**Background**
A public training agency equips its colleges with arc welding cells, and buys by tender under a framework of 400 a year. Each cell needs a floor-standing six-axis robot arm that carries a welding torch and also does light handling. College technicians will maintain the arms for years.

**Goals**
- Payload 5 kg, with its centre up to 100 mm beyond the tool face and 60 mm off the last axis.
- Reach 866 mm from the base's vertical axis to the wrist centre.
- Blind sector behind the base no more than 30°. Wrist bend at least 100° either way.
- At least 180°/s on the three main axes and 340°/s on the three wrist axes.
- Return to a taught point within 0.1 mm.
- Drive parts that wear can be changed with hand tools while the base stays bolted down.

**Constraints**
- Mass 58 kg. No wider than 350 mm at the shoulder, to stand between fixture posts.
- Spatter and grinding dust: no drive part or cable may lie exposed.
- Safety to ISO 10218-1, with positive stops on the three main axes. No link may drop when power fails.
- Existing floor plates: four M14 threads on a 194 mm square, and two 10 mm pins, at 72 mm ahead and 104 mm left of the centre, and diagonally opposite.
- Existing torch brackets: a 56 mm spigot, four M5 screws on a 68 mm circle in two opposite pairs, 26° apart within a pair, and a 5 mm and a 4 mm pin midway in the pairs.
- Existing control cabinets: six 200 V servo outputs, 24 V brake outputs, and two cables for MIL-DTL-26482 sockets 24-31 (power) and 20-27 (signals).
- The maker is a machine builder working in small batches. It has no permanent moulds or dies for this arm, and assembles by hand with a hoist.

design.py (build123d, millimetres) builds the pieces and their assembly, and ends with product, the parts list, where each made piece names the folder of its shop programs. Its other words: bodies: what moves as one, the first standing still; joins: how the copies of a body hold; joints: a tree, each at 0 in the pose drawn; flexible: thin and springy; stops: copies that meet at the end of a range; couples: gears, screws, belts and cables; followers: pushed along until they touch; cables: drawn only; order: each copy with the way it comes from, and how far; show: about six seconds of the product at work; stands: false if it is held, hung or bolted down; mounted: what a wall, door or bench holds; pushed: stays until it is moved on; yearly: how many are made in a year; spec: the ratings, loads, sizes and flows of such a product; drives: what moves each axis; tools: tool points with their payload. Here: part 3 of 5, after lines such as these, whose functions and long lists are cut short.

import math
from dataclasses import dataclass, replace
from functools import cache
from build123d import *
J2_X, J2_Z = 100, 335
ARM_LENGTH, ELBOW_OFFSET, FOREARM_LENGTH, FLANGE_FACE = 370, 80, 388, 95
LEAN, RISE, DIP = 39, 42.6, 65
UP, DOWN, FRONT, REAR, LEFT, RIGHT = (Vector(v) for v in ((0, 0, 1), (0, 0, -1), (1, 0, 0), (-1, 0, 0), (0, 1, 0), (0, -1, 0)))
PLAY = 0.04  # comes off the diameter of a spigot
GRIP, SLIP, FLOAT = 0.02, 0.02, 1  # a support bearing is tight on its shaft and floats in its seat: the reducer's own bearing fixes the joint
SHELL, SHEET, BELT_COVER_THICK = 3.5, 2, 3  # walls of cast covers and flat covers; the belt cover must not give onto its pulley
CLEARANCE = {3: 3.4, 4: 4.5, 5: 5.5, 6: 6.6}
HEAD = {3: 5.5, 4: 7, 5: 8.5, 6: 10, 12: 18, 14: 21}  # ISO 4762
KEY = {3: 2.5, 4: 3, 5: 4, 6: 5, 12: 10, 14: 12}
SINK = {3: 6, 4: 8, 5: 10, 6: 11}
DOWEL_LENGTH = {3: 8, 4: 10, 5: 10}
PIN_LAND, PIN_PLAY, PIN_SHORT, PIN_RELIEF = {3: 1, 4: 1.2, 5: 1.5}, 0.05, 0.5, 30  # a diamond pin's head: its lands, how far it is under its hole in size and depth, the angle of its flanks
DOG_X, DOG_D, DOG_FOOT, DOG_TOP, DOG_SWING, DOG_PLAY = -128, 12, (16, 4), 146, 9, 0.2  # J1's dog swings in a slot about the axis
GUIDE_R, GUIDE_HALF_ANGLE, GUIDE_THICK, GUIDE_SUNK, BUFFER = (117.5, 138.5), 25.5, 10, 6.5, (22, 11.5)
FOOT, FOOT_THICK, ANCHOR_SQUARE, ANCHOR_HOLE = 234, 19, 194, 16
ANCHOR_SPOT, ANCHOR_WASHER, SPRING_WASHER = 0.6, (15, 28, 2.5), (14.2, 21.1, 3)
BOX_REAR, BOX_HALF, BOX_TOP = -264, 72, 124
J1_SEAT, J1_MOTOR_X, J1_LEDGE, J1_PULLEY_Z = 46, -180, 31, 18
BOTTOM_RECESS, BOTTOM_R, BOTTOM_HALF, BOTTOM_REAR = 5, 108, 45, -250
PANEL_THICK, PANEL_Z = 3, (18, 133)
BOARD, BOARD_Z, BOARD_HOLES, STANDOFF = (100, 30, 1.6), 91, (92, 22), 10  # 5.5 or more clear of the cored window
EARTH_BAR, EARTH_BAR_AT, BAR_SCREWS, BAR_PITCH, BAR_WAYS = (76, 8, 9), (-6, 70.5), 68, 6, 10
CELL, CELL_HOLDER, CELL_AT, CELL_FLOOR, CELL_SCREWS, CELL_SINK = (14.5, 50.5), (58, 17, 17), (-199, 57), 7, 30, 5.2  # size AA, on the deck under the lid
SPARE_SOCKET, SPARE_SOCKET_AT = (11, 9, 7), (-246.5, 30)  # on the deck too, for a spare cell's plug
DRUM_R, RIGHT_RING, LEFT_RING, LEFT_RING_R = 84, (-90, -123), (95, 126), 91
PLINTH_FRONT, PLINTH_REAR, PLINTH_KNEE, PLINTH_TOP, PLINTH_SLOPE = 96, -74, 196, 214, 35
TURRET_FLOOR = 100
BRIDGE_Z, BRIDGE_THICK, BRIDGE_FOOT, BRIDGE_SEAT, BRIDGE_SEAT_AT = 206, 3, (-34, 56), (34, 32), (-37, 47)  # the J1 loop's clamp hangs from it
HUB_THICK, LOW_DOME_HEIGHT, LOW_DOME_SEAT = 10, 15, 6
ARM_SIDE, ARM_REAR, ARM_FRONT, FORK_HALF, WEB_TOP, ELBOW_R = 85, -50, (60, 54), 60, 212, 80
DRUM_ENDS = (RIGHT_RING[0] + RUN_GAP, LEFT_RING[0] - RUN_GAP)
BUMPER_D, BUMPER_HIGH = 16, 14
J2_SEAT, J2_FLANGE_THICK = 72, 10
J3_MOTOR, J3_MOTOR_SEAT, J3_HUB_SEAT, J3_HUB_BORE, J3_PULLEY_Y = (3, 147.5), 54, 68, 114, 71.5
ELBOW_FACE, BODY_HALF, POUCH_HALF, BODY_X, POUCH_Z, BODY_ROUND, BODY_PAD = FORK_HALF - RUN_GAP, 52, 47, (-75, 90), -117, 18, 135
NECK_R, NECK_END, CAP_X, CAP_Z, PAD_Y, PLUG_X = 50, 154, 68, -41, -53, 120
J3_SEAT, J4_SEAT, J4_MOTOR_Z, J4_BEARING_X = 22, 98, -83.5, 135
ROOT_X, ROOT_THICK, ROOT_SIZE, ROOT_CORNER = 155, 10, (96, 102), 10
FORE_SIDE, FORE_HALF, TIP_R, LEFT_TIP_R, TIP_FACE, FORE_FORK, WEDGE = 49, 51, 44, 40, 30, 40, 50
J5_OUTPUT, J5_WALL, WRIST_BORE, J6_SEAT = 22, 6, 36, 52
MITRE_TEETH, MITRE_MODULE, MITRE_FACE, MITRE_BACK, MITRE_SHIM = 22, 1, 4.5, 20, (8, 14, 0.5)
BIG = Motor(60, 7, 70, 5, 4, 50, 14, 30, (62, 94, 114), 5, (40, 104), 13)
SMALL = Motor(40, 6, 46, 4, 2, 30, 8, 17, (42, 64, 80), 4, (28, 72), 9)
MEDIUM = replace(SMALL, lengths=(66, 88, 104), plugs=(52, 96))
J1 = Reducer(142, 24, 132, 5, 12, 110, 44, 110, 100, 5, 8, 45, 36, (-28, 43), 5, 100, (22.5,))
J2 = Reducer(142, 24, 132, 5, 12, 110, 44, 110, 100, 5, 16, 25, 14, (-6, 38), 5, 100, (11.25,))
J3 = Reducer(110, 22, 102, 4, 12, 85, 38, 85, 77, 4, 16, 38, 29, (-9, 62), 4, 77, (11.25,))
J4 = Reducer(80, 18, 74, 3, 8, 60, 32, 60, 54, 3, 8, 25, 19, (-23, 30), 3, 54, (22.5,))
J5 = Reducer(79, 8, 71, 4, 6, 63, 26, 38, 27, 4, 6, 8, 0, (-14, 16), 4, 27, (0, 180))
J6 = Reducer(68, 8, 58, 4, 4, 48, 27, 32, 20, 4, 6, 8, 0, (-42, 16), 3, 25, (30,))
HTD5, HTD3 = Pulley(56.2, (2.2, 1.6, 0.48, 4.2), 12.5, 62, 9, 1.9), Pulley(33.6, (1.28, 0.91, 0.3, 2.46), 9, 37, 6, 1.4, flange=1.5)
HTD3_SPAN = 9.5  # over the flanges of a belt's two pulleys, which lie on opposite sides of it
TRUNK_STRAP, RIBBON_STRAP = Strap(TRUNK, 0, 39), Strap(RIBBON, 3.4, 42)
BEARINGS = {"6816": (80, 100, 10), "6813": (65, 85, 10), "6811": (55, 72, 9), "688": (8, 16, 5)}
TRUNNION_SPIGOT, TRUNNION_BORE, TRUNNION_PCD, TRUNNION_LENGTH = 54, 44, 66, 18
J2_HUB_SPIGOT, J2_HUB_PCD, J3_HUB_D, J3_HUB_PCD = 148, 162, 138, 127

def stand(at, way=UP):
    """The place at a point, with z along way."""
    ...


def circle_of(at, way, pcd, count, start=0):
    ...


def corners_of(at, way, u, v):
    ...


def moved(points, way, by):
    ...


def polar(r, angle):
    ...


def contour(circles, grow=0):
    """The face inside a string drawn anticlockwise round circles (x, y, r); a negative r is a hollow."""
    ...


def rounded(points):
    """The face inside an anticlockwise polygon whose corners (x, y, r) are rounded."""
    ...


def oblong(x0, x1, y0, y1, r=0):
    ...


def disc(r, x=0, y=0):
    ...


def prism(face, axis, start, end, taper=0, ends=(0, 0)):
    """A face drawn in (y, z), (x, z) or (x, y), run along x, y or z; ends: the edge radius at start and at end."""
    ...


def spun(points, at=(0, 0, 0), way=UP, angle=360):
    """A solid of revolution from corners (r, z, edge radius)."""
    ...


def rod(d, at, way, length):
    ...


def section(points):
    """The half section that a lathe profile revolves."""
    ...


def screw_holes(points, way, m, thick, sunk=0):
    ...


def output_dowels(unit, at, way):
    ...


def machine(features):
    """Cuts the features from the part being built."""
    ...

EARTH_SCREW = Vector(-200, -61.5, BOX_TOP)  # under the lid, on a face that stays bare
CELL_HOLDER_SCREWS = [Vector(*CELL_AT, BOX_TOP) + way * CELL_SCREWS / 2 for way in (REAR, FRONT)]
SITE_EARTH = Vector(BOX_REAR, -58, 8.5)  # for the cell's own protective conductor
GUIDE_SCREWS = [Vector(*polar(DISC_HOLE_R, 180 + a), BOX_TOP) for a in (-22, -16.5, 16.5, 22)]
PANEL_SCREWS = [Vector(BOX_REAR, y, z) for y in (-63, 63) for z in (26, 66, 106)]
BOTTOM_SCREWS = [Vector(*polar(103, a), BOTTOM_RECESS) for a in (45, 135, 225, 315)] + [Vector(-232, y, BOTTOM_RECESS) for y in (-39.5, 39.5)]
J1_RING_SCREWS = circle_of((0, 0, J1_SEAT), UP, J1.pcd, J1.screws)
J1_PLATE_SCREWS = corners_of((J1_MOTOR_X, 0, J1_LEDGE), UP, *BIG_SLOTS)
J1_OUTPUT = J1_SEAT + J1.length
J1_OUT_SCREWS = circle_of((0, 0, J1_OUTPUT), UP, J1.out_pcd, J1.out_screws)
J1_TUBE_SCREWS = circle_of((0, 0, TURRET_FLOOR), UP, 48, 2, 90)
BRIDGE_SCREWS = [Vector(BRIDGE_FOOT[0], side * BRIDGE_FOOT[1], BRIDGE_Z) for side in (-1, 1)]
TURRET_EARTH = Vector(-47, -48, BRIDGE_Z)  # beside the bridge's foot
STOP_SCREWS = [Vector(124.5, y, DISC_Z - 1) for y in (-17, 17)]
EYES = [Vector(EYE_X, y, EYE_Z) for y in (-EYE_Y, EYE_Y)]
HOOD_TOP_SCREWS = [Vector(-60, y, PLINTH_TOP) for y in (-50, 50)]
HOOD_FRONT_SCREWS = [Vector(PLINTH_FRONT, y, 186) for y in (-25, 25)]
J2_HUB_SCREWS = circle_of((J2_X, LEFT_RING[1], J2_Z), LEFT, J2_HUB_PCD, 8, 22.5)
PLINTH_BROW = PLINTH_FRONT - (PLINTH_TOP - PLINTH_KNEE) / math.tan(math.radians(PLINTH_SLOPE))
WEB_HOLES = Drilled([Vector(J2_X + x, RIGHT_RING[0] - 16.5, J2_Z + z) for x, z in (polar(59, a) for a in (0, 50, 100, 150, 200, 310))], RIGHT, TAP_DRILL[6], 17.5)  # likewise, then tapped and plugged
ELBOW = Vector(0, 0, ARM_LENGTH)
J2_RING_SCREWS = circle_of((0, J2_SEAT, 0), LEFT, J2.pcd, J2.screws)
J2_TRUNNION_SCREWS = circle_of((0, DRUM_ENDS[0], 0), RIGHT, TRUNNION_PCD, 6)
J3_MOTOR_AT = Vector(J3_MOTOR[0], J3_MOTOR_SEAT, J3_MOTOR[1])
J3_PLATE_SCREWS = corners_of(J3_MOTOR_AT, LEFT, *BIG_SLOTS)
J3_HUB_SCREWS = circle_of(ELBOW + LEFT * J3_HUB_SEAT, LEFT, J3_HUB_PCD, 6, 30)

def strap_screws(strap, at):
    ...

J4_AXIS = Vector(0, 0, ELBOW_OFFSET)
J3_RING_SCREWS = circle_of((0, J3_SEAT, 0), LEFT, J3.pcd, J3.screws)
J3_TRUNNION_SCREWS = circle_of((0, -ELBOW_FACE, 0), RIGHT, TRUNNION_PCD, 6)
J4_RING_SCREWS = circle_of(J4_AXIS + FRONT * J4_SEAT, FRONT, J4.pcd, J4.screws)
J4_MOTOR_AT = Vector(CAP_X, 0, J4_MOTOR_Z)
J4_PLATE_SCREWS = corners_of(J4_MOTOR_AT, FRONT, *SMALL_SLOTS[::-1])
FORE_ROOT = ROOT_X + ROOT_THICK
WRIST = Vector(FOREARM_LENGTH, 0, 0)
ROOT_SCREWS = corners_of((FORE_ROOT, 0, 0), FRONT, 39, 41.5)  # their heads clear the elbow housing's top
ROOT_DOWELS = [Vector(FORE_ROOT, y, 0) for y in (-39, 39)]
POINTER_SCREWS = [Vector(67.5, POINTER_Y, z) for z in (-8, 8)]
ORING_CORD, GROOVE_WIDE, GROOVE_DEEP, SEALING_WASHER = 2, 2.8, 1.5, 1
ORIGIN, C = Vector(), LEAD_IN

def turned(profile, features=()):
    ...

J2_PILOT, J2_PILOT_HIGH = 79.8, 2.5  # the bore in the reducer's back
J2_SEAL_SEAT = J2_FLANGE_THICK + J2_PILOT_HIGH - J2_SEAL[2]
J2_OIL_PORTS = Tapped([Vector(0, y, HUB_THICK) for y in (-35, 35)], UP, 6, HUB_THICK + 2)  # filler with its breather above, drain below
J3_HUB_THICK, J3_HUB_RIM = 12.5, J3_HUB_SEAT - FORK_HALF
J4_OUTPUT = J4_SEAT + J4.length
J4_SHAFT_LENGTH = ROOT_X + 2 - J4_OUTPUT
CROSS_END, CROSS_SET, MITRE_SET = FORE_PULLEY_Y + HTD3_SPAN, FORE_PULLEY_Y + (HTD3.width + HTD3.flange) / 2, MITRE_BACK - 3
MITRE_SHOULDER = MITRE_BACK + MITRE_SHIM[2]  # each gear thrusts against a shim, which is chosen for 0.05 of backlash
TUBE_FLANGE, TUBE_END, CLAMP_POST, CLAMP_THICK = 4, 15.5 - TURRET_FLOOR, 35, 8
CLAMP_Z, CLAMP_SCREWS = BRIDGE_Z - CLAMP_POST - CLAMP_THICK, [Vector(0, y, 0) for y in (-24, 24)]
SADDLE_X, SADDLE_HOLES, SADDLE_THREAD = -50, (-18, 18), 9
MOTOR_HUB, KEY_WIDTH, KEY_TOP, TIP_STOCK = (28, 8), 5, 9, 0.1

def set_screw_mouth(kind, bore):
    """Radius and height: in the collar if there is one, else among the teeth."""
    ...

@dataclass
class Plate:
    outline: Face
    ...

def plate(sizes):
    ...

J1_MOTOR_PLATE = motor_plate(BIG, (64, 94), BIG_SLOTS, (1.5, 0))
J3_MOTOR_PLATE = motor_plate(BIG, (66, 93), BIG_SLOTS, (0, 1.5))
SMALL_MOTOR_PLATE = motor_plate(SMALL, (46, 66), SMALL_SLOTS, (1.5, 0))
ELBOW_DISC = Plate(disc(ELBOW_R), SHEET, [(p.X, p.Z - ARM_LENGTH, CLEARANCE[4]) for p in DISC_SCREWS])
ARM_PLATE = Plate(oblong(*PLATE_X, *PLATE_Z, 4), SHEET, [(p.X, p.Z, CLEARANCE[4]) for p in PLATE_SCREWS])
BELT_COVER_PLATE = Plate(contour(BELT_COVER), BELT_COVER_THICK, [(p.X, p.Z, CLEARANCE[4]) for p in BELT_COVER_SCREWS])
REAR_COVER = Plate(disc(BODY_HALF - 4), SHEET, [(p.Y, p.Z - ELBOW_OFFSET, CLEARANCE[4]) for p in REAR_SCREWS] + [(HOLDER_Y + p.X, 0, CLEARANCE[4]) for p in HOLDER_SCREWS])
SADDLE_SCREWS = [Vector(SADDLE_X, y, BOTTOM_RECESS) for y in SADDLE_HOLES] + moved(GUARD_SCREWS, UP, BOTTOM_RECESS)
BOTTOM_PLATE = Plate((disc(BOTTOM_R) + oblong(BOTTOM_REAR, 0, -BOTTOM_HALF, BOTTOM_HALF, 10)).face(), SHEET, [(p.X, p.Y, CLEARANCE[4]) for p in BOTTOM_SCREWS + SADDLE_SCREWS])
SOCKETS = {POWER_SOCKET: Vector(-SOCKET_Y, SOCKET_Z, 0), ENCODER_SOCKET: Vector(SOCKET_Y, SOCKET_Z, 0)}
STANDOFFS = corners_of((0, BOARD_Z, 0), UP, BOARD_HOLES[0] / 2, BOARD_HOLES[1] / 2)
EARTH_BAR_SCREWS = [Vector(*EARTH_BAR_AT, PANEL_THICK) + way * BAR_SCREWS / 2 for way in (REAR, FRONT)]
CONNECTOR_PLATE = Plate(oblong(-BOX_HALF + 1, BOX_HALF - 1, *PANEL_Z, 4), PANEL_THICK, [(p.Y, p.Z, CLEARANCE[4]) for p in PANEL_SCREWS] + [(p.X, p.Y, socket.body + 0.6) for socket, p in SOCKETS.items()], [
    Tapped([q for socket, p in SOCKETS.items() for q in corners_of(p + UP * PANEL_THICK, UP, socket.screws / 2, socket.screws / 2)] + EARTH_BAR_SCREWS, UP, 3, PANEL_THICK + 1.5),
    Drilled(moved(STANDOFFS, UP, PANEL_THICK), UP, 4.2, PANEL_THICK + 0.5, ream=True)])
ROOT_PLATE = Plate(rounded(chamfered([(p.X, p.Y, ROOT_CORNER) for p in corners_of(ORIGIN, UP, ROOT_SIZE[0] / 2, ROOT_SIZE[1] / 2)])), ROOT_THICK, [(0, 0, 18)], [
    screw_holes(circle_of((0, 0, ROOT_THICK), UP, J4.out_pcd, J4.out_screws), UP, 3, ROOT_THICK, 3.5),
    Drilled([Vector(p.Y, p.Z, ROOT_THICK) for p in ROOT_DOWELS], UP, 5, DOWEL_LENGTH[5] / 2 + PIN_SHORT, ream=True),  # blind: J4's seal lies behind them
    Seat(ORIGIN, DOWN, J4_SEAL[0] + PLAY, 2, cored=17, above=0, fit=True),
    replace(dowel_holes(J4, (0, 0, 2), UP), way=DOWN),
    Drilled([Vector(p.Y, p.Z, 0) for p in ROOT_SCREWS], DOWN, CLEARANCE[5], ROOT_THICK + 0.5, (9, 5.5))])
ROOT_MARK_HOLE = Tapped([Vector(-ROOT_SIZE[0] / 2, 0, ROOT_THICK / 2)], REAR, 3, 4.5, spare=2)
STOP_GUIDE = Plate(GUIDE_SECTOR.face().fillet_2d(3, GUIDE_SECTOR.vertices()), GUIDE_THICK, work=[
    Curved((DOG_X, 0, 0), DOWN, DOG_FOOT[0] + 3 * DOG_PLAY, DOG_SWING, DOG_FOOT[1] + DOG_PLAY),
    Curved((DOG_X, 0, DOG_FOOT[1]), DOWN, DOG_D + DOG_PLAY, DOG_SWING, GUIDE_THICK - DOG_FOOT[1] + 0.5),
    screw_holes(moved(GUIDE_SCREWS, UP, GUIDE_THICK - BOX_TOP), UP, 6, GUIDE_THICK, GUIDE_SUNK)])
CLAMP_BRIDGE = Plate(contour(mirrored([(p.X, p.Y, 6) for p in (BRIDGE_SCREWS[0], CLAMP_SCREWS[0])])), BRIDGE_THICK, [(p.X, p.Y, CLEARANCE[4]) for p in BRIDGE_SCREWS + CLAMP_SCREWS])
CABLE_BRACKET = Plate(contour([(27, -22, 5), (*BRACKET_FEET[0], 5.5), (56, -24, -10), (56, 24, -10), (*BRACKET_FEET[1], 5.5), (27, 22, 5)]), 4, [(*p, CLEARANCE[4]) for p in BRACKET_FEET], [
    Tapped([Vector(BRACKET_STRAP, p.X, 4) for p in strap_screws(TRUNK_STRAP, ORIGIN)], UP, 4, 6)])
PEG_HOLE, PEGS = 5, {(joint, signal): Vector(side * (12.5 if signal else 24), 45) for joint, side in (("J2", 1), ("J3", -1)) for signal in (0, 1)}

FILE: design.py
COUPLING_PLATE = Plate(rounded([(-24.5, -5, 3), (24.5, -5, 3), (24.5, 15, 10), (30, 35, 10), (30, 52, 3), (-30, 52, 3), (-30, 35, 10), (-24.5, 15, 10)]), SHEET,
                       [(p.X, 0, CLEARANCE[4]) for p in strap_screws(TRUNK_STRAP, ORIGIN)] + [(p.X, p.Y, PEG_HOLE) for p in PEGS.values()])
POINTER = Plate(rounded([(-12, -4, 1), (-3, -4, 1), (-3, -12, 2), (3, -12, 2), (3, -4, 1), (12, -4, 1), (12, 4, 1), (-12, 4, 1)]), 1.5, [(p.Z, 0, CLEARANCE[3]) for p in POINTER_SCREWS])
ZERO_MARK = Plate(oblong(-4, 4, -7.5, 4, 1), 1.5, [(0, 0, CLEARANCE[3])])


def make_j1_motor_plate():
    return plate(J1_MOTOR_PLATE)


def make_j3_motor_plate():
    return plate(J3_MOTOR_PLATE)


def make_small_motor_plate():
    return plate(SMALL_MOTOR_PLATE)


def make_elbow_disc():
    return plate(ELBOW_DISC)


def make_arm_plate():
    return plate(ARM_PLATE)


def make_belt_cover():
    return plate(BELT_COVER_PLATE)


def make_rear_cover():
    return plate(REAR_COVER)


def make_bottom_plate():
    return plate(BOTTOM_PLATE)


def make_connector_plate():
    return plate(CONNECTOR_PLATE)


def make_root_plate():
    return plate(replace(ROOT_PLATE, work=[*ROOT_PLATE.work, ROOT_MARK_HOLE]))


def make_stop_guide():
    return plate(STOP_GUIDE)


def make_cable_bracket():
    return plate(CABLE_BRACKET)


def make_clamp_bridge():
    return plate(CLAMP_BRIDGE)


def make_coupling_plate():
    return plate(COUPLING_PLATE)


def make_wrist_pointer():
    return plate(POINTER)


def make_zero_mark():
    return plate(ZERO_MARK)


HOOD_THICK, HOOD_BEND, HOOD_REAR, HOOD_HALF, HOOD_TONGUE, HOOD_END = 1.5, 1.5, -68, 67, 32, 179
HOOD_ROUND, HOOD_ROUND_AT = 108, -82.5  # its round front on the slope: the radius, and the centre's place from the brow


def hood_outline(brow, end):
    """In the flat: square behind, round in front of the brow, and the tongue."""
    top = oblong(HOOD_REAR, end, -HOOD_HALF, HOOD_HALF, 10)
    return (top - (oblong(brow, end + 1, -HOOD_HALF - 1, HOOD_HALF + 1) - disc(HOOD_ROUND, brow + HOOD_ROUND_AT)) + oblong(0, end, -HOOD_TONGUE, HOOD_TONGUE)).face()


def make_turret_hood():
    with BuildPart() as hood:
        t, lean = HOOD_THICK, math.radians(PLINTH_SLOPE)
        inside = [(HOOD_REAR, PLINTH_TOP), (PLINTH_BROW, PLINTH_TOP, HOOD_BEND), (PLINTH_FRONT, PLINTH_KNEE, HOOD_BEND), (PLINTH_FRONT, HOOD_END)]
        outside = [(PLINTH_FRONT + t, HOOD_END), (PLINTH_FRONT + t, PLINTH_KNEE + t * math.tan(math.pi / 4 - lean / 2), HOOD_BEND + t), (PLINTH_BROW + t * math.tan(lean / 2), PLINTH_TOP + t, HOOD_BEND + t), (HOOD_REAR, PLINTH_TOP + t)]
        add(prism(rounded(inside + outside), "y", -HOOD_HALF, HOOD_HALF))
        outline = hood_outline(PLINTH_BROW, 2 * PLINTH_FRONT)
        add(prism((outline + oblong(0, 2 * PLINTH_FRONT, -HOOD_HALF, HOOD_HALF)).face(), "z", 0, 2 * PLINTH_TOP), mode=Mode.INTERSECT)
        slope = Pos(PLINTH_BROW, 0, PLINTH_TOP) * Rot(0, PLINTH_SLOPE, 0) * Pos(-PLINTH_BROW, 0, 0)
        scrap = oblong(PLINTH_BROW + 1, 1.5 * PLINTH_FRONT, -HOOD_HALF - 1, HOOD_HALF + 1) - outline
        add([slope * prism(corner, "z", -30, 5) for corner in scrap.faces()], mode=Mode.SUBTRACT)
        machine([screw_holes(moved(HOOD_TOP_SCREWS, UP, t), UP, 4, t), screw_holes(moved(HOOD_FRONT_SCREWS, FRONT, t), FRONT, 4, t)])
    return hood.part


def make_battery_board():
    with BuildPart() as board:
        Box(*BOARD, align=(Align.CENTER, Align.CENTER, Align.MIN))
        with GridLocations(*BOARD_HOLES, 2, 2):
            Hole(3.2 / 2)
    return board.part


# ================================================================ Bought parts
GAP = 0.05  # between the parts of one unit

def make_screw(m, length):
    with BuildPart() as screw:
        revolve(section([(0, -length), (m / 2, -length, 0.12 * m), (m / 2, 0), (HEAD[m] / 2, 0), (HEAD[m] / 2, m, 0.1 * m), (0, m)]), Axis.Z)
        with BuildSketch(Plane.XY.offset(m)):
            RegularPolygon(KEY[m] / 2, 6, major_radius=False)
        extrude(amount=-0.55 * m, mode=Mode.SUBTRACT)
    return screw.part


ANCHOR_STUB = 4  # the bolts are drawn cut off this far into the floor plate
ANCHOR_LENGTH = FOOT_THICK - ANCHOR_SPOT + ANCHOR_WASHER[2] + SPRING_WASHER[2] + ANCHOR_STUB


def make_anchor_bolt():
    return make_screw(14, ANCHOR_LENGTH)


def make_spring_washer():
    """Split, and pressed flat under its bolt."""
    with BuildPart() as washer:
        add(make_ring(*SPRING_WASHER, 0.4))
        add(prism(rounded([(-1.5, 0), (-0.3, 0), (1.5, SPRING_WASHER[2]), (0.3, SPRING_WASHER[2])]), "y", 0, -SPRING_WASHER[1]), mode=Mode.SUBTRACT)
    return washer.part


def make_button_screw(length):
    with BuildPart() as screw:
        revolve(section([(0, -length), (2, -length, 0.5), (2, 0), (3.8, 0), (3.8, 0.35), (3.4, 0.9), (1.6, 2.2), (0, 2.2)]), Axis.Z)
        with BuildSketch(Plane.XY.offset(2.2)):
            RegularPolygon(1.25, 6, major_radius=False)
        extrude(amount=-1.4, mode=Mode.SUBTRACT)
    return screw.part


def make_set_screw(m, length):
    with BuildPart() as screw:
        revolve(section([(0, -length), (m / 2, -length, 0.12 * m), (m / 2, 0), (0, 0)]), Axis.Z)
        with BuildSketch():
            RegularPolygon(m / 4, 6, major_radius=False)
        extrude(amount=-m / 2, mode=Mode.SUBTRACT)
    return screw.part


def make_ring(bore, outside, length, edge=0):
    return turned([(bore / 2, 0), (outside / 2, 0, edge), (outside / 2, length, edge), (bore / 2, length)])


def make_diamond_pin(d):
    """The round shank lies below z = 0. The head bears on two lands across y, and is relieved along x."""
    with BuildPart() as pin:
        shank, head, edge = (d + GRIP) / 2, (d - PIN_PLAY) / 2, d / 10
        tip = DOWEL_LENGTH[d] / 2 - PIN_SHORT
        foot = tip - DOWEL_LENGTH[d]
        revolve(section([(0, foot), (shank, foot, edge), (shank, 0), (head, 0), (head, tip, edge), (0, tip)]), Axis.Z)
        land, slope = PIN_LAND[d] / 2, math.tan(math.radians(PIN_RELIEF))
        width = land + math.sqrt(head ** 2 - land ** 2) * slope
        with BuildSketch():
            Circle(d)
            Polygon((width, 0), (0, width / slope), (-width, 0), (0, -width / slope), align=None, mode=Mode.SUBTRACT)
        extrude(amount=tip, mode=Mode.SUBTRACT)
    return pin.part


def make_bearing_ring(number, outer):
    """The row of balls is a ridge on the inner ring, in the outer ring's groove"""
    bore, outside, width = BEARINGS[number]
    split, ball = bore / 2 + (outside - bore) / 6 + GAP * outer, (outside - bore) / 6
    race = [(split, 0), (split, (width - ball) / 2 - GAP * outer), (split + ball, (width - ball) / 2 - GAP * outer),
            (split + ball, (width + ball) / 2 + GAP * outer), (split, (width + ball) / 2 + GAP * outer), (split, width)]
    if outer:
        return turned([(outside / 2, 0, 0.3), (outside / 2, width, 0.3), *race[::-1]])
    return turned([(bore / 2, 0, 0.3), *race, (bore / 2, width, 0.3)])


def make_oil_seal(bore, outside, width):
    """Open toward +z; its rubber case is 0.1 larger than its seat."""
    lip, case, wall = bore / 2, outside / 2 + 0.05, min(1.5, (outside - bore) / 8)
    return turned([(lip + 0.7 * wall, 0), (case, 0, 0.4), (case, width), (case - wall, width), (case - wall, wall), (lip + 1.7 * wall, wall), (lip + 1.7 * wall, width - wall), (lip, width - wall), (lip, width - 2 * wall), (lip + 0.7 * wall, width - 2.7 * wall)])


def make_oring(bore):
    with BuildPart() as ring:
        Torus((bore + ORING_CORD) / 2, ORING_CORD / 2)
    return ring.part


def motor_section(motor, start, end, plug=None):
    """A length of the motor's body, fluted for its screws, with room for the rotor's shaft."""
    with BuildPart() as body:
        half = motor.side / 2
        add(prism(oblong(-half, half, -half, half, 3), "z", -end, -start))
        for p in circle_of((0, 0, -motor.ears), UP, motor.pcd + 8, 4, 45):
            add(rod(HEAD[motor.screw] + 9, p, DOWN, end), mode=Mode.SUBTRACT)
        if plug:
            add(prism(oblong(half - 1, half + motor.plug, -motor.plug / 2, motor.plug / 2, 1), "z", -plug - motor.plug / 2, -plug + motor.plug / 2))
        add(rod(motor.shaft + 2 * GAP, (0, 0, 5), DOWN, motor.lengths[2] - 3), mode=Mode.SUBTRACT)
    return body.part


def make_motor_stator(motor):
    with BuildPart() as stator:
        add(motor_section(motor, 0, motor.lengths[0], motor.plugs[0]))
        add(make_ring(motor.shaft + 2 * GAP, motor.spigot, 2.5, 0.3))
        add(rod(motor.side / 2 + 1, (0, 0, -10), DOWN, motor.lengths[0] - 16), mode=Mode.SUBTRACT)
        for p in circle_of(ORIGIN, UP, motor.pcd, motor.screws, 45):
            add(rod(CLEARANCE[motor.screw], p, DOWN, motor.ears), mode=Mode.SUBTRACT)
    return stator.part


def make_motor_brake(motor):
    return motor_section(motor, *motor.lengths[:2])


def make_motor_encoder(motor):
    return motor_section(motor, *motor.lengths[1:], motor.plugs[1])


def make_motor_rotor(motor):
    with BuildPart() as rotor:
        r, drum, tip = motor.shaft / 2, motor.side / 4, motor.shaft_length
        back, front = -motor.lengths[0] + 6 + GAP, -10 - GAP
        revolve(section([(0, 9 - motor.lengths[2]), (r, 9 - motor.lengths[2]), (r, back), (drum, back), (drum, front), (r, front), (r, tip, C), (0, tip)]), Axis.Z)
        if motor is BIG:  # sold with its key, and a tapped end
            add(prism(contour([(0, 13, KEY_WIDTH / 2), (0, tip - 4, KEY_WIDTH / 2)]), "x", 0, KEY_TOP))
            add(rod(5, (0, 0, tip), DOWN, 14), mode=Mode.SUBTRACT)
        else:
            add(prism(oblong(r - 0.5, r + 1, -r, r), "z", 5, tip), mode=Mode.SUBTRACT)
    return rotor.part


def is_hat(unit):
    """Hat units carry the flexspline on the bolted ring; cup units carry the circular spline there."""
    return unit.bore > 0


def flexspline_r(unit):
    return round(unit.body * 0.37, 1)


def make_reducer_case(unit):
    """The bolted ring with the outer race of the crossed roller bearing."""
    with BuildPart() as case:
        outer, body, shaft, flex = (unit.d - PLAY) / 2, unit.body / 2, unit.shaft / 2 + GAP, flexspline_r(unit)
        if is_hat(unit):
            race = unit.ring / 2 + 1.5
            cover = [(J2_PILOT / 2, 0)] if unit is J2 else [(flex - 0.8, 1), (shaft, 1), (shaft, -7), (body * 0.8, -7, 1), (body * 0.8, 0)]
            profile = [*cover, (outer, 0, C), (outer, unit.ring, C), (body + GAP, unit.ring), (body + GAP, race + 2), (body + 2 + GAP, race), (body + GAP, race - 2), (body + GAP, 3),
                       (flex, 3), (flex, unit.length - 5), (flex - 0.8, unit.length - 5)]
        else:
            boss, out, end = -3 if unit is J5 else -16, unit.out_d / 2 + GAP, unit.length - 3
            profile = [(shaft, boss), (12, boss, C), (12, 0), (outer, 0, C), (outer, unit.ring, C), (body, unit.ring), (body, end, C), (out, end), (out, end - 2), (out + 2, end - 4), (out, end - 6), (out, 3), (shaft, 3)]
        revolve(section(profile), Axis.Z)
        turn = {J5: 30, J6: 45}.get(unit, 0)
        for p in circle_of(ORIGIN, UP, unit.pcd, unit.screws, turn):
            add(rod(CLEARANCE[unit.screw], p, UP, unit.ring), mode=Mode.SUBTRACT)
            if unit is J5:
                add(rod(7.4, p, UP, 4), mode=Mode.SUBTRACT)
    return case.part


def output_threads(unit):
    depth = 3 * unit.out_screw if is_hat(unit) else 8.5
    return [(p, depth) for p in circle_of((0, 0, unit.length), UP, unit.out_pcd, unit.out_screws, 30 if unit is J5 else 0)]


def make_reducer_output(unit):
    """The inner race with the spline that turns against the case."""
    with BuildPart() as output:
        out, flex, end = unit.out_d / 2, flexspline_r(unit) + GAP, unit.length
        if is_hat(unit):
            race = unit.ring / 2 + 1.5
            cover = [(flex, end)] if unit is J2 else [(unit.shaft / 2 + GAP, end), (unit.shaft / 2 + GAP, end - 4.5), (flex, end - 4.5)]
            profile = [(flex, 3 + GAP), (out, 3 + GAP), (out, race - 2), (out + 2, race), (out, race + 2), (out, end, C), *cover]
        else:
            profile = [(out - 1, 4), (out, 4), (out, end - 9), (out + 2, end - 7), (out, end - 5), (out, end, C), (0, end), (0, 16 + GAP), (out - 1, 16 + GAP)]
        revolve(section(profile), Axis.Z)
        for p, depth in output_threads(unit):
            add(rod(unit.out_screw, p, DOWN, depth), mode=Mode.SUBTRACT)
        add([rod(unit.dowel, p, DOWN, DOWEL_LENGTH[unit.dowel] / 2) for p in output_dowels(unit, (0, 0, end), UP)], mode=Mode.SUBTRACT)
    return output.part


def make_wave_generator(unit):
    """The input: a shaft on its own bearings with the oval cam, drawn round"""
    with BuildPart() as wave:
        r, bore, (start, end) = unit.shaft / 2, unit.bore / 2, unit.shaft_ends
        cam, (back, front) = (flexspline_r(unit) - 0.8 - GAP, (unit.length - 15, unit.length - 6)) if is_hat(unit) else (unit.out_d / 2 - 1 - GAP, (8, end))
        tip = [(r, front), (r, end, C)] if end > front else []
        inside = [(7, front), (7, 25), (2.75, 25), (2.75, 20), (bore, 20)] if unit is J2 else [(bore, end)]
        collar = [(r, MITRE_SHOULDER - J6_SEAT), (r + 1.5, MITRE_SHOULDER - J6_SEAT), (r + 1.5, -16.5), (r, -16.5)] if unit is J6 else []  # for the mitre gear
        revolve(section([(bore, start), (r, start, C), *collar, (r, back), (cam, back), (cam, front), *tip, *inside]), Axis.Z)
        if unit is J2:
            add(prism(oblong(0, KEY_TOP + 0.3, -KEY_WIDTH / 2, KEY_WIDTH / 2), "z", start, 20), mode=Mode.SUBTRACT)
        else:  # ordered with flats for the set screws
            span = (end - 11, end) if unit is J3 else (start, -8 if is_hat(unit) else start + 10)
            for angle in (0, 90) if is_hat(unit) else (0,):
                add(Rot(0, 0, angle) * prism(oblong(r - 0.5, r + 1, -r, r), "z", *span), mode=Mode.SUBTRACT)
    return wave.part


def make_mitre_gear():
    """About z, with the apex of its pitch cone at the origin."""
    pitch_r, m, slope = MITRE_TEETH * MITRE_MODULE / 2, MITRE_MODULE, math.sqrt(0.5)
    cone = pitch_r / slope
    small = 1 - MITRE_FACE / cone

    def on_back_cone(height, size=1, across=0):
        return Vector(pitch_r + height * slope, across, pitch_r - height * slope) * size

    flank = [(-1.25 * m, 0.55 * m), (0, 0.83 * m), (1.2 * m, 1.36 * m)]  # half widths of a tooth gap
    with BuildPart() as gear:
        tip, root, hub = on_back_cone(m), on_back_cone(-2.5 * m), 8.5
        inner = on_back_cone(-2.5 * m, small)
        revolve(section([(4, inner.Z), (inner.X, inner.Z), (tip.X * small, tip.Z * small), (tip.X, tip.Z), (root.X, root.Z), (hub, root.Z), (hub, MITRE_BACK, 0.3), (4, MITRE_BACK)]), Axis.Z)
        corners = [(h, -w) for h, w in flank] + flank[::-1]
        ends = [Wire.make_polygon([on_back_cone(h, size, w) for h, w in corners]) for size in (small - 0.05, 1.05)]
        gap = Solid.make_loft(ends, ruled=True)
        add([Rot(0, 0, 360 * k / MITRE_TEETH) * gap for k in range(MITRE_TEETH)], mode=Mode.SUBTRACT)
        add(rod(3, (0, 0, MITRE_SET), FRONT, hub + 1), mode=Mode.SUBTRACT)
    return gear.part


def make_belt(driven, driving, centres):
    """Its back, from the driven pulley at the origin round the motor's"""
    with BuildPart() as belt:
        wheels = [(0, 0, driven.d / 2), (centres, 0, driving.d / 2)]
        extrude(contour(wheels, driven.belt_thick) - contour(wheels), driven.belt_width / 2, both=True)
    return belt.part


def make_socket(shell):
    with BuildPart() as socket:
        r, half = shell.barrel / 2, shell.flange / 2
        revolve(section([(0, -14), (shell.body / 2, -14, 1), (shell.body / 2, 0), (r, 0), (r, 19, 1), (r - 3, 19), (r - 3, 8), (0, 8)]), Axis.Z)
        add(prism(oblong(-half, half, -half, half, 3.5), "z", 0, 3))
        add(prism(oblong(r - 5, r - 2, -1.5, 1.5), "z", 8, 18))  # key
        for p in corners_of(ORIGIN, UP, shell.screws / 2, shell.screws / 2):
            add(rod(CLEARANCE[3], p, UP, 3), mode=Mode.SUBTRACT)
    return socket.part


def make_coupling(size, peg=False):
    """Plug and receptacle as one block, along y"""
    with BuildPart() as coupling:
        Box(size[0], size[2], size[1])
        fillet(coupling.edges().filter_by(Axis.Y), 0.4)
        if peg:  # split, with a barb behind the plate
            r, back = PEG_HOLE / 2 - 0.1, -size[1] / 2
            add(spun([(0, -SHEET - 3), (r - 0.7, -SHEET - 3), (r + 0.5, -SHEET - 0.1), (r, -SHEET - 0.1), (r, 0), (0, 0)], (0, 0, back)))
            add(prism(oblong(-r - 1, r + 1, -1, 1), "z", back - SHEET - 3, back), mode=Mode.SUBTRACT)
    return coupling.part


WRIST_LANES = {("J5", 0): (2.7, -2.4), ("J5", 1): (2.7, 2.6), ("J6", 0): (-2.7, -2.4), ("J6", 1): (-2.7, 2.6)}  # y and z of the four leads through J4
LEAD_D, LAYER = (5, 4), 2.4  # power and encoder cables; from the middle of the trunk to that of a layer


def make_grommet():
    with BuildPart() as grommet:
        add(make_ring(0, 18.2, ROOT_THICK - 2, C))
        add([rod(LEAD_D[signal], lane, UP, ROOT_THICK) for (_, signal), lane in WRIST_LANES.items()], mode=Mode.SUBTRACT)
    return grommet.part


def make_breather():
    with BuildPart() as breather:
        with BuildSketch():
            RegularPolygon(5, 6, major_radius=False)
        extrude(amount=4)
        revolve(section([(0, -7), (3, -7, 0.6), (3, 4), (4, 4), (4, 6, 1), (0, 6)]), Axis.Z)  # the cap is sintered bronze
        add(rod(2.5, (0, 0, -7), UP, 11), mode=Mode.SUBTRACT)
    return breather.part


LUG_END = Vector(0, 11.5, 2.2)


def make_earth_lug():
    with BuildPart() as lug:
        with BuildSketch():
            Circle(4.5)
            Rectangle(3, 7, align=(Align.CENTER, Align.MIN))
            Circle(2.15, mode=Mode.SUBTRACT)
        extrude(amount=1)
        add(rod(4.2, LUG_END, RIGHT, 6))
    return lug.part


def make_earth_bar():
    """Each way is a push-in clamp for one core."""
    with BuildPart() as bar:
        Box(*EARTH_BAR, align=(Align.CENTER, Align.CENTER, Align.MIN))
        with Locations((0, 0, EARTH_BAR[2])):
            with GridLocations(BAR_PITCH, 0, BAR_WAYS, 1):
                Hole(3.2 / 2, 7)
            with GridLocations(BAR_SCREWS, 0, 2, 1):
                Hole(CLEARANCE[3] / 2)
    return bar.part


def make_cell():
    """Along x, as it lies in its holder."""
    r, half = CELL[0] / 2, CELL[1] / 2
    return spun([(0, -half), (r, -half, 0.5), (r, half - 1.2, 0.5), (2.2, half - 1.2), (2.2, half), (0, half)], (0, 0, CELL_FLOOR + r), FRONT)


def make_cell_holder():
    with BuildPart() as holder:
        Box(*CELL_HOLDER, align=(Align.CENTER, Align.CENTER, Align.MIN))
        add(rod(CELL[0], (-CELL[1] / 2, 0, CELL_FLOOR + CELL[0] / 2), FRONT, CELL[1]), mode=Mode.SUBTRACT)
        add(prism(oblong(-CELL[1] / 2, CELL[1] / 2, -CELL[0] / 2 + 0.3, CELL[0] / 2 - 0.3), "z", CELL_FLOOR + CELL[0] / 2, CELL_HOLDER[2]), mode=Mode.SUBTRACT)
        with Locations((0, 0, CELL_FLOOR)), GridLocations(CELL_SCREWS, 0, 2, 1):
            CounterBoreHole(CLEARANCE[3] / 2, SINK[3] / 2, CELL_SINK)
    return holder.part


def make_spare_cell_socket():
    """Its lead comes in at the front; the spare cell's plug goes in from the rear, with the lid off."""
    with BuildPart() as socket:
        Box(*SPARE_SOCKET, align=(Align.CENTER, Align.CENTER, Align.MIN))
        add(prism(oblong(-3, 3, 1.5, 5.5), "x", -SPARE_SOCKET[0] / 2, 0), mode=Mode.SUBTRACT)
    return socket.part


def make_lifting_eye():
    with BuildPart() as eye:
        revolve(section([(0, -13), (4, -13, 1), (4, 0), (8.5, 0), (8.5, 2), (6, 6), (0, 6)]), Axis.Z)
        with Locations((0, 0, 17.5)):
            Torus(13.1, 3.1, rotation=(90, 0, 0))
    return eye.part


def make_bumper():
    r = BUMPER_D / 2
    return turned([(0, -8), (3, -8, C), (3, 0), (r, 0), (r, BUMPER_HIGH, 1), (r - 3, BUMPER_HIGH), (r - 3, BUMPER_HIGH - 3), (0, BUMPER_HIGH - 3)])


def make_wrist_bumper():
    return spun([(0, 0), (7.5, 0), (6.5, 9, 3), (0, 9)])


def make_blanking_plug():
    return spun([(0, 0.5), (10, 0.5), (10, -6), (11.5, -6), (12.2, -5), (12.2, 0), (16, 0), (16, 2.6, 2), (8, 3.2, 40), (0, 3.2)])


# ================================================================ Assembly, in the order of the work
BASE_FRAME = Pos(0, 0, ANCHOR_STUB)
ARM_FRAME = BASE_FRAME * Pos(J2_X, 0, J2_Z) * Rot(0, -LEAN, 0)
ELBOW_FRAME = ARM_FRAME * Pos(ELBOW) * Rot(0, LEAN - RISE, 0)
FORE_FRAME = ELBOW_FRAME * Pos(J4_AXIS)
WRIST_FRAME = FORE_FRAME * Pos(WRIST) * Rot(0, RISE + DIP, 0)
FRAMES = {"base": BASE_FRAME, "turret": BASE_FRAME, "lower arm": ARM_FRAME, "elbow": ELBOW_FRAME, "forearm": FORE_FRAME, "wrist": WRIST_FRAME, "flange": WRIST_FRAME}
PLACES, BODIES, JOINS, ORDER, JOINTS, COUPLES = {}, {link: [] for link in FRAMES}, [], [], [], []
MOTORS = {}


def point(link, at):
    return (FRAMES[link] * Pos(Vector(at))).position


def heading(link, way):
    return point(link, way) - point(link, ORIGIN)


def numbers(vector):
    return [round(v, 4) for v in vector]


def place(piece, link, where=Location(), body=None):
    """One more copy of a piece, in a link's frame; body: the shaft that it turns with."""
    PLACES.setdefault(piece, []).append(FRAMES[link] * where)
    name = f"{piece}-{len(PLACES[piece])}"
    BODIES.setdefault(body or link, []).append(name)
    return name


def bring(names, link, way, travel=60, steps=ORDER):
    steps.append({"put": names, "from": numbers(heading(link, way)), "travel": travel})


def fit(piece, link, where, way, travel=60, body=None, steps=ORDER):
    name = place(piece, link, where, body)
    bring([name], link, way, travel, steps)
    return name


def screws(size, link, points, way, grip=0, body=None, steps=ORDER, kind="Screw"):
    """Screws whose heads bear grip above the points; all go in with medium threadlocker."""
    names = [place(f"{kind} {size}", link, stand(p, way), body) for p in moved(points, way, grip)]
    bring(names, link, way, int(size.split("x")[1]) + 6, steps)
    return names


def set_screws(size, link, hub, ways, z, tip, body, steps):
    for way in ways:
        at = hub * Pos(way * (tip + int(size.split("x")[1])) + UP * z)
        screws(size, link, [at.position], (at * Pos(way)).position - at.position, 0, body, steps, "Set screw")


def bring_group(name, steps, link, way, travel):
    ORDER.append({"group": name, "steps": steps})
    bring(["@" + name], link, way, travel)


def hinge(name, on, moves, at, axis, limits=None):
    JOINTS.append({"name": name, "type": "hinge", "on": on, "moves": moves, "at": numbers(point(on, at)), "axis": numbers(heading(on, axis)), **({"range": limits} if limits else {})})


def axis_of(where):
    return (where * Pos(UP)).position - where.position


def motor_parts(joint, motor, link, where):
    size = {BIG: "Large", MEDIUM: "Medium", SMALL: "Small"}[motor]
    names = [place(f"{size} motor {part}", link, where, f"{joint} rotor" if part == "rotor" else None) for part in ("stator", "rotor", "brake", "encoder")]
    hinge(f"{joint} rotor", link, f"{joint} rotor", where.position, axis_of(where))
    MOTORS[joint] = (motor, link, where, names)
    return names


def motor_screws(motor, link, where, steps):
    points = [(where * Pos(p)).position for p in circle_of(ORIGIN, UP, motor.pcd, motor.screws, 45)]
    screws("M5x12" if motor is BIG else "M4x10", link, points, -axis_of(where), motor.ears, steps=steps)


def belt_drive(joint, motor, link, plate_piece, plate_at, where, wheel_at, travel):
    """The motor, bolted to its plate and given its pulley on the bench, then set in its link."""
    way, rotor, steps = axis_of(where), f"{joint} rotor", []
    fit(plate_piece, link, plate_at, way, steps=steps)
    bring(motor_parts(joint, motor, link, where), link, -way, 40, steps)
    motor_screws(motor, link, where, steps)
    wheel = fit("Large motor pulley" if motor is BIG else "Small pulley", link, wheel_at, way, 30, rotor, steps)
    if motor is BIG:
        set_screws("M4x5", link, wheel_at, [FRONT], -MOTOR_HUB[1] / 2, KEY_TOP, rotor, steps)
    else:
        set_screws("M3x8", link, wheel_at, [FRONT], set_screw_mouth(HTD3, SMALL.shaft)[1], SMALL.shaft / 2 - 0.5, rotor, steps)
    bring_group(f"{joint} motor", steps, link, *travel)
    return wheel


def reducer_parts(joint, link, where, case, output, rotor):
    return [place(f"{joint} reducer case", link, where, case), place(f"{joint} reducer output", link, where, output), place(f"{joint} wave generator", link, where, rotor)]


def belted_reducer(joint, unit, kind, link, where, case, output, wheel_piece, wheel_at, set_screw, way):
    """The unit with its pulley, from the bench into its seat."""
    steps, shaft = [], f"{joint} input"
    bring(reducer_parts(joint, link, where, case, output, shaft), link, way, steps=steps)
    wheel = fit(wheel_piece, link, wheel_at, axis_of(where) * (1 if unit is J3 else -1), 25, shaft, steps)
    set_screws(set_screw, link, wheel_at, [FRONT, LEFT] if is_hat(unit) else [FRONT], set_screw_mouth(kind, unit.shaft)[1], unit.shaft / 2 - 0.5, shaft, steps)
    bring_group(f"{joint} reducer", steps, link, way, 130)
    return wheel


def belt(piece, link, start, end, way, joint, drive, driven, wheel):
    name = place(piece, link, Plane(start, x_dir=Vector(end) - Vector(start), z_dir=way).location)
    ORDER.append({"put": [name], "in_place": "wound"})  # endless: it is looped over the pulleys with the motor plate slack, then tensioned
    COUPLES.append({"follows": f"{joint} rotor", "drive": drive, "between": [wheel, driven], "belt": name})


def bearing(number, link, where, way, inner_body, outer_body, steps=ORDER):
    rings = [place(f"Bearing {number} inner ring", link, where, inner_body), place(f"Bearing {number} outer ring", link, where, outer_body)]
    bring(rings, link, way, 40, steps)
    return rings


def trunnion(link, face, outer_body, points):
    """The bearing is pressed onto it on the bench, by the inner ring; then both slide into the cheek."""
    steps, at = [], stand(face, RIGHT)
    pin = fit("Trunnion", link, at, RIGHT, steps=steps)
    inner, _ = bearing("6816", link, at * Pos(0, 0, 5), LEFT, link, outer_body, steps)
    JOINS.extend([[inner, pin, "press"], [fit("Trunnion liner", link, at, RIGHT, 40, steps=steps), pin, "press"]])
    bring_group(f"{link} trunnion", steps, link, RIGHT, 60)
    screws("M5x20", link, points, RIGHT, TRUNNION_LENGTH - 5.5)


def dowels(d, link, points, way, into, steps=ORDER):
    """Each stands half in the piece named; m6 in H7, both drawn at one size"""
    for p in points:
        JOINS.append([fit(f"Dowel {d}x{DOWEL_LENGTH[d]}", link, stand(Vector(p) - way * DOWEL_LENGTH[d] / 2, way), way, 15, steps=steps), into, "press"])


def diamond_pin(d, link, at, centre, way, into, steps):
    """It only clocks: a keyed punch sets it with its reliefs toward the pilot or round dowel at centre, and away from it."""
    where = Plane(at, x_dir=at - Vector(centre), z_dir=way).location
    JOINS.append([fit(f"Diamond pin {d}x{DOWEL_LENGTH[d]}", link, where, way, 15, steps=steps), into, "press"])


def output_pin(unit, link, at, way, into, steps):
    """Pressed on the bench into the piece that lies on a reducer's output; its head slides into the reducer, whose bearing so takes no press force."""
    diamond_pin(unit.dowel, link, output_dowels(unit, at, way)[0], at, -way, into, steps)


def strap(piece, sizes, link, where, screw):
    fit(piece, link, where, axis_of(where), 25)
    screws(screw, link, [(where * Pos(p)).position for p in strap_screws(sizes, ORIGIN)], axis_of(where), sizes.ears)


# The ranges are the controller's. The dog stops J1, and bumpers stop J2, J3 and J5, both ways and 2 to 3 degrees later.
# J4 and J6 turn more than once round, and have the controller's limits only.
hinge("J1", "base", "turret", ORIGIN, UP, [-170, 170])
hinge("J2", "turret", "lower arm", (J2_X, 0, J2_Z), LEFT, [LEAN - 90, LEAN + 125])
hinge("J3", "lower arm", "elbow", ELBOW, RIGHT, [round(a - RISE + LEAN, 1) for a in (-70, 190)])
hinge("J4", "elbow", "forearm", J4_AXIS + FRONT * ROOT_X, FRONT, [-190, 190])
hinge("J5", "forearm", "wrist", WRIST, RIGHT, [round(a + RISE + DIP, 1) for a in (-120, 120)])
hinge("J6", "wrist", "flange", (FLANGE_FACE, 0, 0), FRONT, [-360, 360])
hinge("J1 dog", "base", "J1 dog", (0, 0, BOX_TOP), UP, [-DOG_SWING, DOG_SWING])

# ---- J1
fit("Base", "base", Location(), UP)
driven = belted_reducer("J1", J1, HTD5, "base", Pos(0, 0, J1_SEAT), "base", "turret", "J1 pulley", Pos(0, 0, J1_PULLEY_Z + HTD5.width) * Rot(0, 0, 90) * Rot(180, 0, 0), "M4x8", UP)
hinge("J1 input", "base", "J1 input", (0, 0, J1_SEAT), UP)
screws("M5x35", "base", J1_RING_SCREWS, UP, J1.ring)
wheel = belt_drive("J1", BIG, "base", "J1 motor plate", Pos(J1_MOTOR_X, 0, J1_LEDGE), stand((J1_MOTOR_X, 0, J1_LEDGE + BIG.plate), DOWN) * Rot(0, 0, 180), Pos(J1_MOTOR_X, 0, J1_PULLEY_Z) * Rot(0, 0, 180), (UP, 140))
screws("M5x12", "base", J1_PLATE_SCREWS, UP, BIG.plate)
belt("J1 belt", "base", (0, 0, J1_PULLEY_Z + HTD5.width / 2), (J1_MOTOR_X, 0, J1_PULLEY_Z + HTD5.width / 2), UP, "J1", "J1 input", driven, wheel)

# ---- The harness comes from the bench on its connector plate, and is led on through each link as that is added.
bench, panel = [], stand((BOX_REAR - PANEL_THICK, 0, 0), FRONT)
on_panel = lambda points: [(panel * Pos(p)).position for p in points]
fit("Connector plate", "base", panel, REAR, steps=bench)
posts = [place("Standoff", "base", panel * Pos(p)) for p in STANDOFFS]
bring(posts, "base", REAR, 15, bench)
JOINS += [[post, "Connector plate-1", "press"] for post in posts]  # self-clinching, drawn without their heads
for piece, shell, p in zip(("Power socket", "Encoder socket"), SOCKETS, on_panel(SOCKETS.values())):
    fit(piece, "base", stand(p, REAR), REAR, 25, steps=bench)
    screws("M3x6", "base", corners_of(p, REAR, shell.screws / 2, shell.screws / 2), REAR, 3, steps=bench)
fit("Battery board", "base", panel * Pos(0, BOARD_Z, STANDOFF), FRONT, 20, steps=bench)
screws("M3x6", "base", on_panel(STANDOFFS), FRONT, STANDOFF + BOARD[2], steps=bench)
fit("Earth bar", "base", panel * Pos(*EARTH_BAR_AT, PANEL_THICK), FRONT, 20, steps=bench)  # on a patch that stays bare
screws("M3x12", "base", on_panel(EARTH_BAR_SCREWS), FRONT, EARTH_BAR[2], steps=bench)
bring_group("connector plate", bench, "base", REAR, 50)
screws("M4x10", "base", PANEL_SCREWS, REAR, PANEL_THICK)
fit("Earth lug", "base", Pos(EARTH_SCREW), UP, 15)
screws("M4x8", "base", [EARTH_SCREW], UP, 1)
cell_holder = fit("Cell holder", "base", Pos(*CELL_AT, BOX_TOP), UP, 20)
screws("M3x6", "base", CELL_HOLDER_SCREWS, UP, CELL_FLOOR - CELL_SINK)
JOINS.append([fit("Back-up cell", "base", Pos(*CELL_AT, BOX_TOP), UP, 20), cell_holder, "snap"])  # changed with the cabinet locked off, while a spare cell keeps the turn counts
JOINS.append([fit("Spare cell socket", "base", Pos(*SPARE_SOCKET_AT, BOX_TOP), UP, 20), "Base-1", "glue"])
fit("Earth washer", "base", stand(SITE_EARTH, REAR), REAR, 10)
screws("M5x8", "base", [SITE_EARTH], REAR, 1, kind="Bright screw")
bench = []
fit("Bottom plate", "base", Pos(0, 0, BOTTOM_RECESS - SHEET), DOWN, steps=bench)
fit("Cable saddle", "base", Pos(SADDLE_X, 0, BOTTOM_RECESS), UP, 20, steps=bench)
fit("Cable guard", "base", Pos(0, 0, BOTTOM_RECESS), UP, 20, steps=bench)
screws("M4x8", "base", SADDLE_SCREWS, DOWN, SHEET, steps=bench, kind="Button screw")
bring_group("bottom plate", bench, "base", DOWN, 30)
screws("M4x8", "base", BOTTOM_SCREWS, DOWN, SHEET, kind="Button screw")

# ---- Turret
# Dog, buffer and guide lie on the flat deck: with the guide's screws undone they slide out together round the skirt, under the turret's disc.
dog = fit("Stop dog", "base", Pos(DOG_X, 0, BOX_TOP), UP, 40, "J1 dog")
guide = fit("Stop guide", "base", Pos(0, 0, BOX_TOP), UP, 30)
buffer = fit("Stop buffer", "base", Pos(DOG_X, 0, DOG_TOP - BUFFER[1]), UP, 20, "J1 dog")
JOINS.append([buffer, dog, "press"])
screws("M6x12", "base", GUIDE_SCREWS, UP, GUIDE_THICK - GUIDE_SUNK)
bench = []
turret_casting = fit("Turret", "turret", Location(), UP, steps=bench)
output_pin(J1, "turret", (0, 0, J1_OUTPUT), UP, turret_casting, bench)
bring_group("turret", bench, "turret", UP, 80)
screws("M5x20", "turret", J1_OUT_SCREWS, UP, TURRET_FLOOR - J1_OUTPUT)
screws("M6x8", "turret", WEB_HOLES.points, RIGHT, kind="Set screw")  # with sealant
fit("J1 cable tube", "turret", Pos(0, 0, TURRET_FLOOR), UP, 200)
screws("M4x12", "turret", J1_TUBE_SCREWS, UP, TUBE_FLANGE)
bench = []
fit("Cable clamp", "turret", Pos(0, 0, CLAMP_Z), UP, steps=bench)
bring([place("Clamp post", "turret", Pos(p)) for p in moved(CLAMP_SCREWS, UP, CLAMP_Z + CLAMP_THICK)], "turret", UP, 20, bench)
fit("Clamp bridge", "turret", Pos(0, 0, BRIDGE_Z), UP, 20, steps=bench)
screws("M4x45", "turret", CLAMP_SCREWS, UP, BRIDGE_Z + BRIDGE_THICK, steps=bench)
bring_group("clamp bridge", bench, "turret", UP, 48)
screws("M4x10", "turret", BRIDGE_SCREWS, UP, BRIDGE_THICK)
fit("Earth lug", "turret", Pos(TURRET_EARTH), UP, 20)
screws("M4x8", "turret", [TURRET_EARTH], UP, 1)
stop_screws = screws("M12x12", "turret", STOP_SCREWS, DOWN)
fit("Turret hood", "turret", Location(), UP, 40)
screws("M4x8", "turret", HOOD_TOP_SCREWS, UP, HOOD_THICK)
screws("M4x8", "turret", HOOD_FRONT_SCREWS, FRONT, HOOD_THICK)
bring([place("Lifting eye", "turret", Pos(p)) for p in EYES], "turret", UP, 20)

# ---- J2. Its motor comes out to the left, after hub and reducer, with the arm slung.
fit("Lower arm", "lower arm", Location(), UP, 220)
bench, flange_at, unit_at = [], stand((0, J2_SEAT, 0), LEFT), stand((0, J2_SEAT + J2_FLANGE_THICK, 0), LEFT)
motor_flange = fit("J2 motor flange", "lower arm", flange_at, LEFT, steps=bench)
JOINS.append([fit("J2 shaft seal", "lower arm", flange_at * Pos(0, 0, J2_SEAL_SEAT), LEFT, 20, steps=bench), motor_flange, "press"])
bring(motor_parts("J2", BIG, "lower arm", flange_at * Rot(0, 0, -90)), "lower arm", RIGHT, 40, bench)
motor_screws(BIG, "lower arm", flange_at, bench)
fit("J2 flange O-ring", "lower arm", unit_at * Pos(0, 0, ORING_CORD / 2 - GROOVE_DEEP), LEFT, 30, steps=bench)
bring_group("J2 motor", bench, "lower arm", LEFT, 190)
bring([place("J2 reducer case", "lower arm", unit_at), place("J2 reducer output", "turret", stand((J2_X, J2_SEAT + J2_FLANGE_THICK, J2_Z), LEFT)), place("J2 wave generator", "lower arm", unit_at * Rot(0, 0, -90), "J2 rotor")], "lower arm", LEFT)
fit("Sealing washer M5", "lower arm", unit_at * Pos(0, 0, 25), LEFT, 30, "J2 rotor")  # keeps the oil out of the keyway
screws("M5x16", "lower arm", [(unit_at * Pos(0, 0, 25)).position], LEFT, SEALING_WASHER, "J2 rotor")
screws("M5x45", "lower arm", J2_RING_SCREWS, LEFT, J2_FLANGE_THICK + J2.ring)
hub_at = stand((J2_X, LEFT_RING[1], J2_Z), LEFT)
dowels(5, "turret", [(hub_at * Pos(J2_HUB_PCD / 2, 0)).position], LEFT, "Turret-1")
bench = []
j2_hub = fit("J2 hub", "turret", hub_at, LEFT, steps=bench)
output_pin(J2, "turret", hub_at.position, LEFT, j2_hub, bench)
fit("J2 hub O-ring", "turret", hub_at * Pos(0, 0, GROOVE_DEEP - ORING_CORD / 2), RIGHT, 15, steps=bench)
bring_group("J2 hub", bench, "turret", LEFT, 30)
screws("M5x16", "turret", circle_of(hub_at.position, LEFT, J2.out_pcd, J2.out_screws), LEFT, HUB_THICK - 5.5)

oil_ports = [(hub_at * Pos(p)).position for p in J2_OIL_PORTS.points]
bring([place("Sealing washer M6", "turret", stand(p, LEFT)) for p in oil_ports], "turret", LEFT, 10)
fit("Breather", "turret", stand(oil_ports[0] + LEFT * SEALING_WASHER, LEFT), LEFT, 14)
screws("M6x8", "turret", oil_ports[1:], LEFT, SEALING_WASHER)
trunnion("lower arm", Vector(0, DRUM_ENDS[0], 0), "turret", J2_TRUNNION_SCREWS)
screws("M5x16", "turret", J2_HUB_SCREWS, LEFT, HUB_THICK - 5.5)  # drawn up crosswise while the arm is swung

# ---- J3
fit("Elbow housing", "elbow", Location(), heading("lower arm", UP).rotate(Axis.Y, RISE), 240)
wheel_y = J3_PULLEY_Y + HTD5.width
driven = belted_reducer("J3", J3, HTD5, "lower arm", stand(ELBOW + LEFT * J3_SEAT, LEFT), "elbow", "lower arm", "J3 pulley", stand(ELBOW + LEFT * wheel_y, LEFT) * Rot(0, 0, 90) * Rot(180, 0, 0), "M4x6", LEFT)
PLACES["J3 reducer case"][0] = ELBOW_FRAME * stand((0, J3_SEAT, 0), LEFT)  # clocked to the housing that it is bolted to
hinge("J3 input", "lower arm", "J3 input", ELBOW + LEFT * J3_SEAT, LEFT)
screws("M4x30", "elbow", J3_RING_SCREWS, LEFT, J3.ring)
bench = []
j3_hub = fit("J3 hub", "lower arm", stand(ELBOW + LEFT * FORK_HALF, LEFT), LEFT, steps=bench)
output_pin(J3, "lower arm", ELBOW + LEFT * FORK_HALF, LEFT, j3_hub, bench)
bring_group("J3 hub", bench, "lower arm", LEFT, 40)
screws("M4x16", "lower arm", circle_of(ELBOW + LEFT * FORK_HALF, LEFT, J3.out_pcd, J3.out_screws), LEFT, J3_HUB_THICK - 4.5)
trunnion("elbow", Vector(0, -ELBOW_FACE, 0), "lower arm", J3_TRUNNION_SCREWS)
screws("M5x12", "lower arm", J3_HUB_SCREWS, LEFT, J3_HUB_THICK - J3_HUB_RIM)
motor_at = stand(J3_MOTOR_AT, LEFT) * Rot(0, 0, 90)
wheel = belt_drive("J3", BIG, "lower arm", "J3 motor plate", stand(J3_MOTOR_AT, LEFT), motor_at, motor_at * Pos(0, 0, J3_PULLEY_Y - J3_MOTOR_SEAT), (LEFT, 160))
screws("M5x12", "lower arm", J3_PLATE_SCREWS, LEFT, BIG.plate)
lane = J3_PULLEY_Y + HTD5.width / 2
belt("J3 belt", "lower arm", (0, lane, ARM_LENGTH), (J3_MOTOR[0], lane, J3_MOTOR[1]), LEFT, "J3", "J3 input", driven, wheel)

# ---- J4. The four wrist leads run through its belt; to change it they are parted at the rear cover.
J4_PULLEY_X = J4_SEAT + J4.shaft_ends[0]
driven = belted_reducer("J4", J4, HTD3, "elbow", stand(J4_AXIS + FRONT * J4_SEAT, FRONT), "elbow", "forearm", "J4 pulley", stand(J4_AXIS + FRONT * (J4_PULLEY_X + HTD3_SPAN), FRONT) * Rot(0, 0, 90) * Rot(180, 0, 0), "M3x6", FRONT)
hinge("J4 input", "elbow", "J4 input", J4_AXIS + FRONT * J4_SEAT, FRONT)
screws("M3x25", "elbow", J4_RING_SCREWS, FRONT, J4.ring)
motor_at = stand(J4_MOTOR_AT, FRONT) * Rot(0, 0, 180)
wheel = belt_drive("J4", MEDIUM, "elbow", "Small motor plate", stand(J4_MOTOR_AT, FRONT) * Rot(0, 0, 90), motor_at, motor_at * Pos(0, 0, J4_PULLEY_X - CAP_X), (FRONT, 100))
screws("M4x10", "elbow", J4_PLATE_SCREWS, FRONT, SMALL.plate)
lane = J4_PULLEY_X + HTD3_SPAN / 2
belt("J4 belt", "elbow", (lane, 0, ELBOW_OFFSET), (lane, 0, J4_MOTOR_Z), FRONT, "J4", "J4 input", driven, wheel)
bench = []
j4_shaft = fit("J4 shaft", "forearm", stand((J4_OUTPUT, 0, 0), FRONT), FRONT, steps=bench)
JOINS.append([bearing("6813", "forearm", stand((J4_BEARING_X, 0, 0), FRONT), REAR, "forearm", "elbow", bench)[0], j4_shaft, "press"])
output_pin(J4, "forearm", (J4_OUTPUT, 0, 0), FRONT, j4_shaft, bench)
dowels(J4.dowel, "forearm", output_dowels(J4, (J4_OUTPUT + J4_SHAFT_LENGTH, 0, 0), FRONT), FRONT, j4_shaft, bench)
bring_group("J4 shaft", bench, "forearm", FRONT, 40)
JOINS.append([fit("J4 shaft seal", "elbow", stand(J4_AXIS + FRONT * NECK_END, REAR), FRONT, 20), "Elbow housing-1", "press"])
fit("J4 cable tube", "forearm", stand((J4_OUTPUT + J4_SHAFT_LENGTH, 0, 0), FRONT), FRONT, 100)
bench = []
root_plate = fit("Root plate", "forearm", stand((ROOT_X, 0, 0), FRONT), FRONT, steps=bench)
dowels(5, "forearm", ROOT_DOWELS[:1], FRONT, root_plate, bench)
diamond_pin(5, "forearm", ROOT_DOWELS[1], ROOT_DOWELS[0], FRONT, root_plate, bench)
bring_group("root plate", bench, "forearm", FRONT, 20)
screws("M3x40", "forearm", circle_of((FORE_ROOT - 3.5, 0, 0), FRONT, J4.out_pcd, J4.out_screws), FRONT)
JOINS.append([fit("Grommet", "forearm", stand((FORE_ROOT - ROOT_THICK + 2, 0, 0), FRONT), FRONT, 15), "Root plate-1", "press"])
fit("Forearm", "forearm", Location(), FRONT, 30)
root_screws = moved(ROOT_SCREWS, REAR, ROOT_THICK - 5.5)
screws("M5x12", "forearm", root_screws[:2], REAR)
for p in root_screws[2:]:
    ORDER.append({"put": [place("Screw M5x12", "forearm", stand(p, REAR))], "path": [numbers(heading("forearm", move)) for move in (REAR * 18.5, (0, 2 * p.Y, 0))]})

# ---- J5 and J6
for side in (-1, 1):
    way = Vector(*polar(1, 30)[:1], 0, side * 0.5)
    at = WRIST - way * WEDGE + Vector(-0.5, 0, side * polar(1, 30)[0]) * 55
    JOINS.append([fit("Wrist bumper", "forearm", stand(at, way), way, 15), "Forearm-1", "glue"])
bench = []
fit("Wrist housing", "wrist", Location(), FRONT, steps=bench)
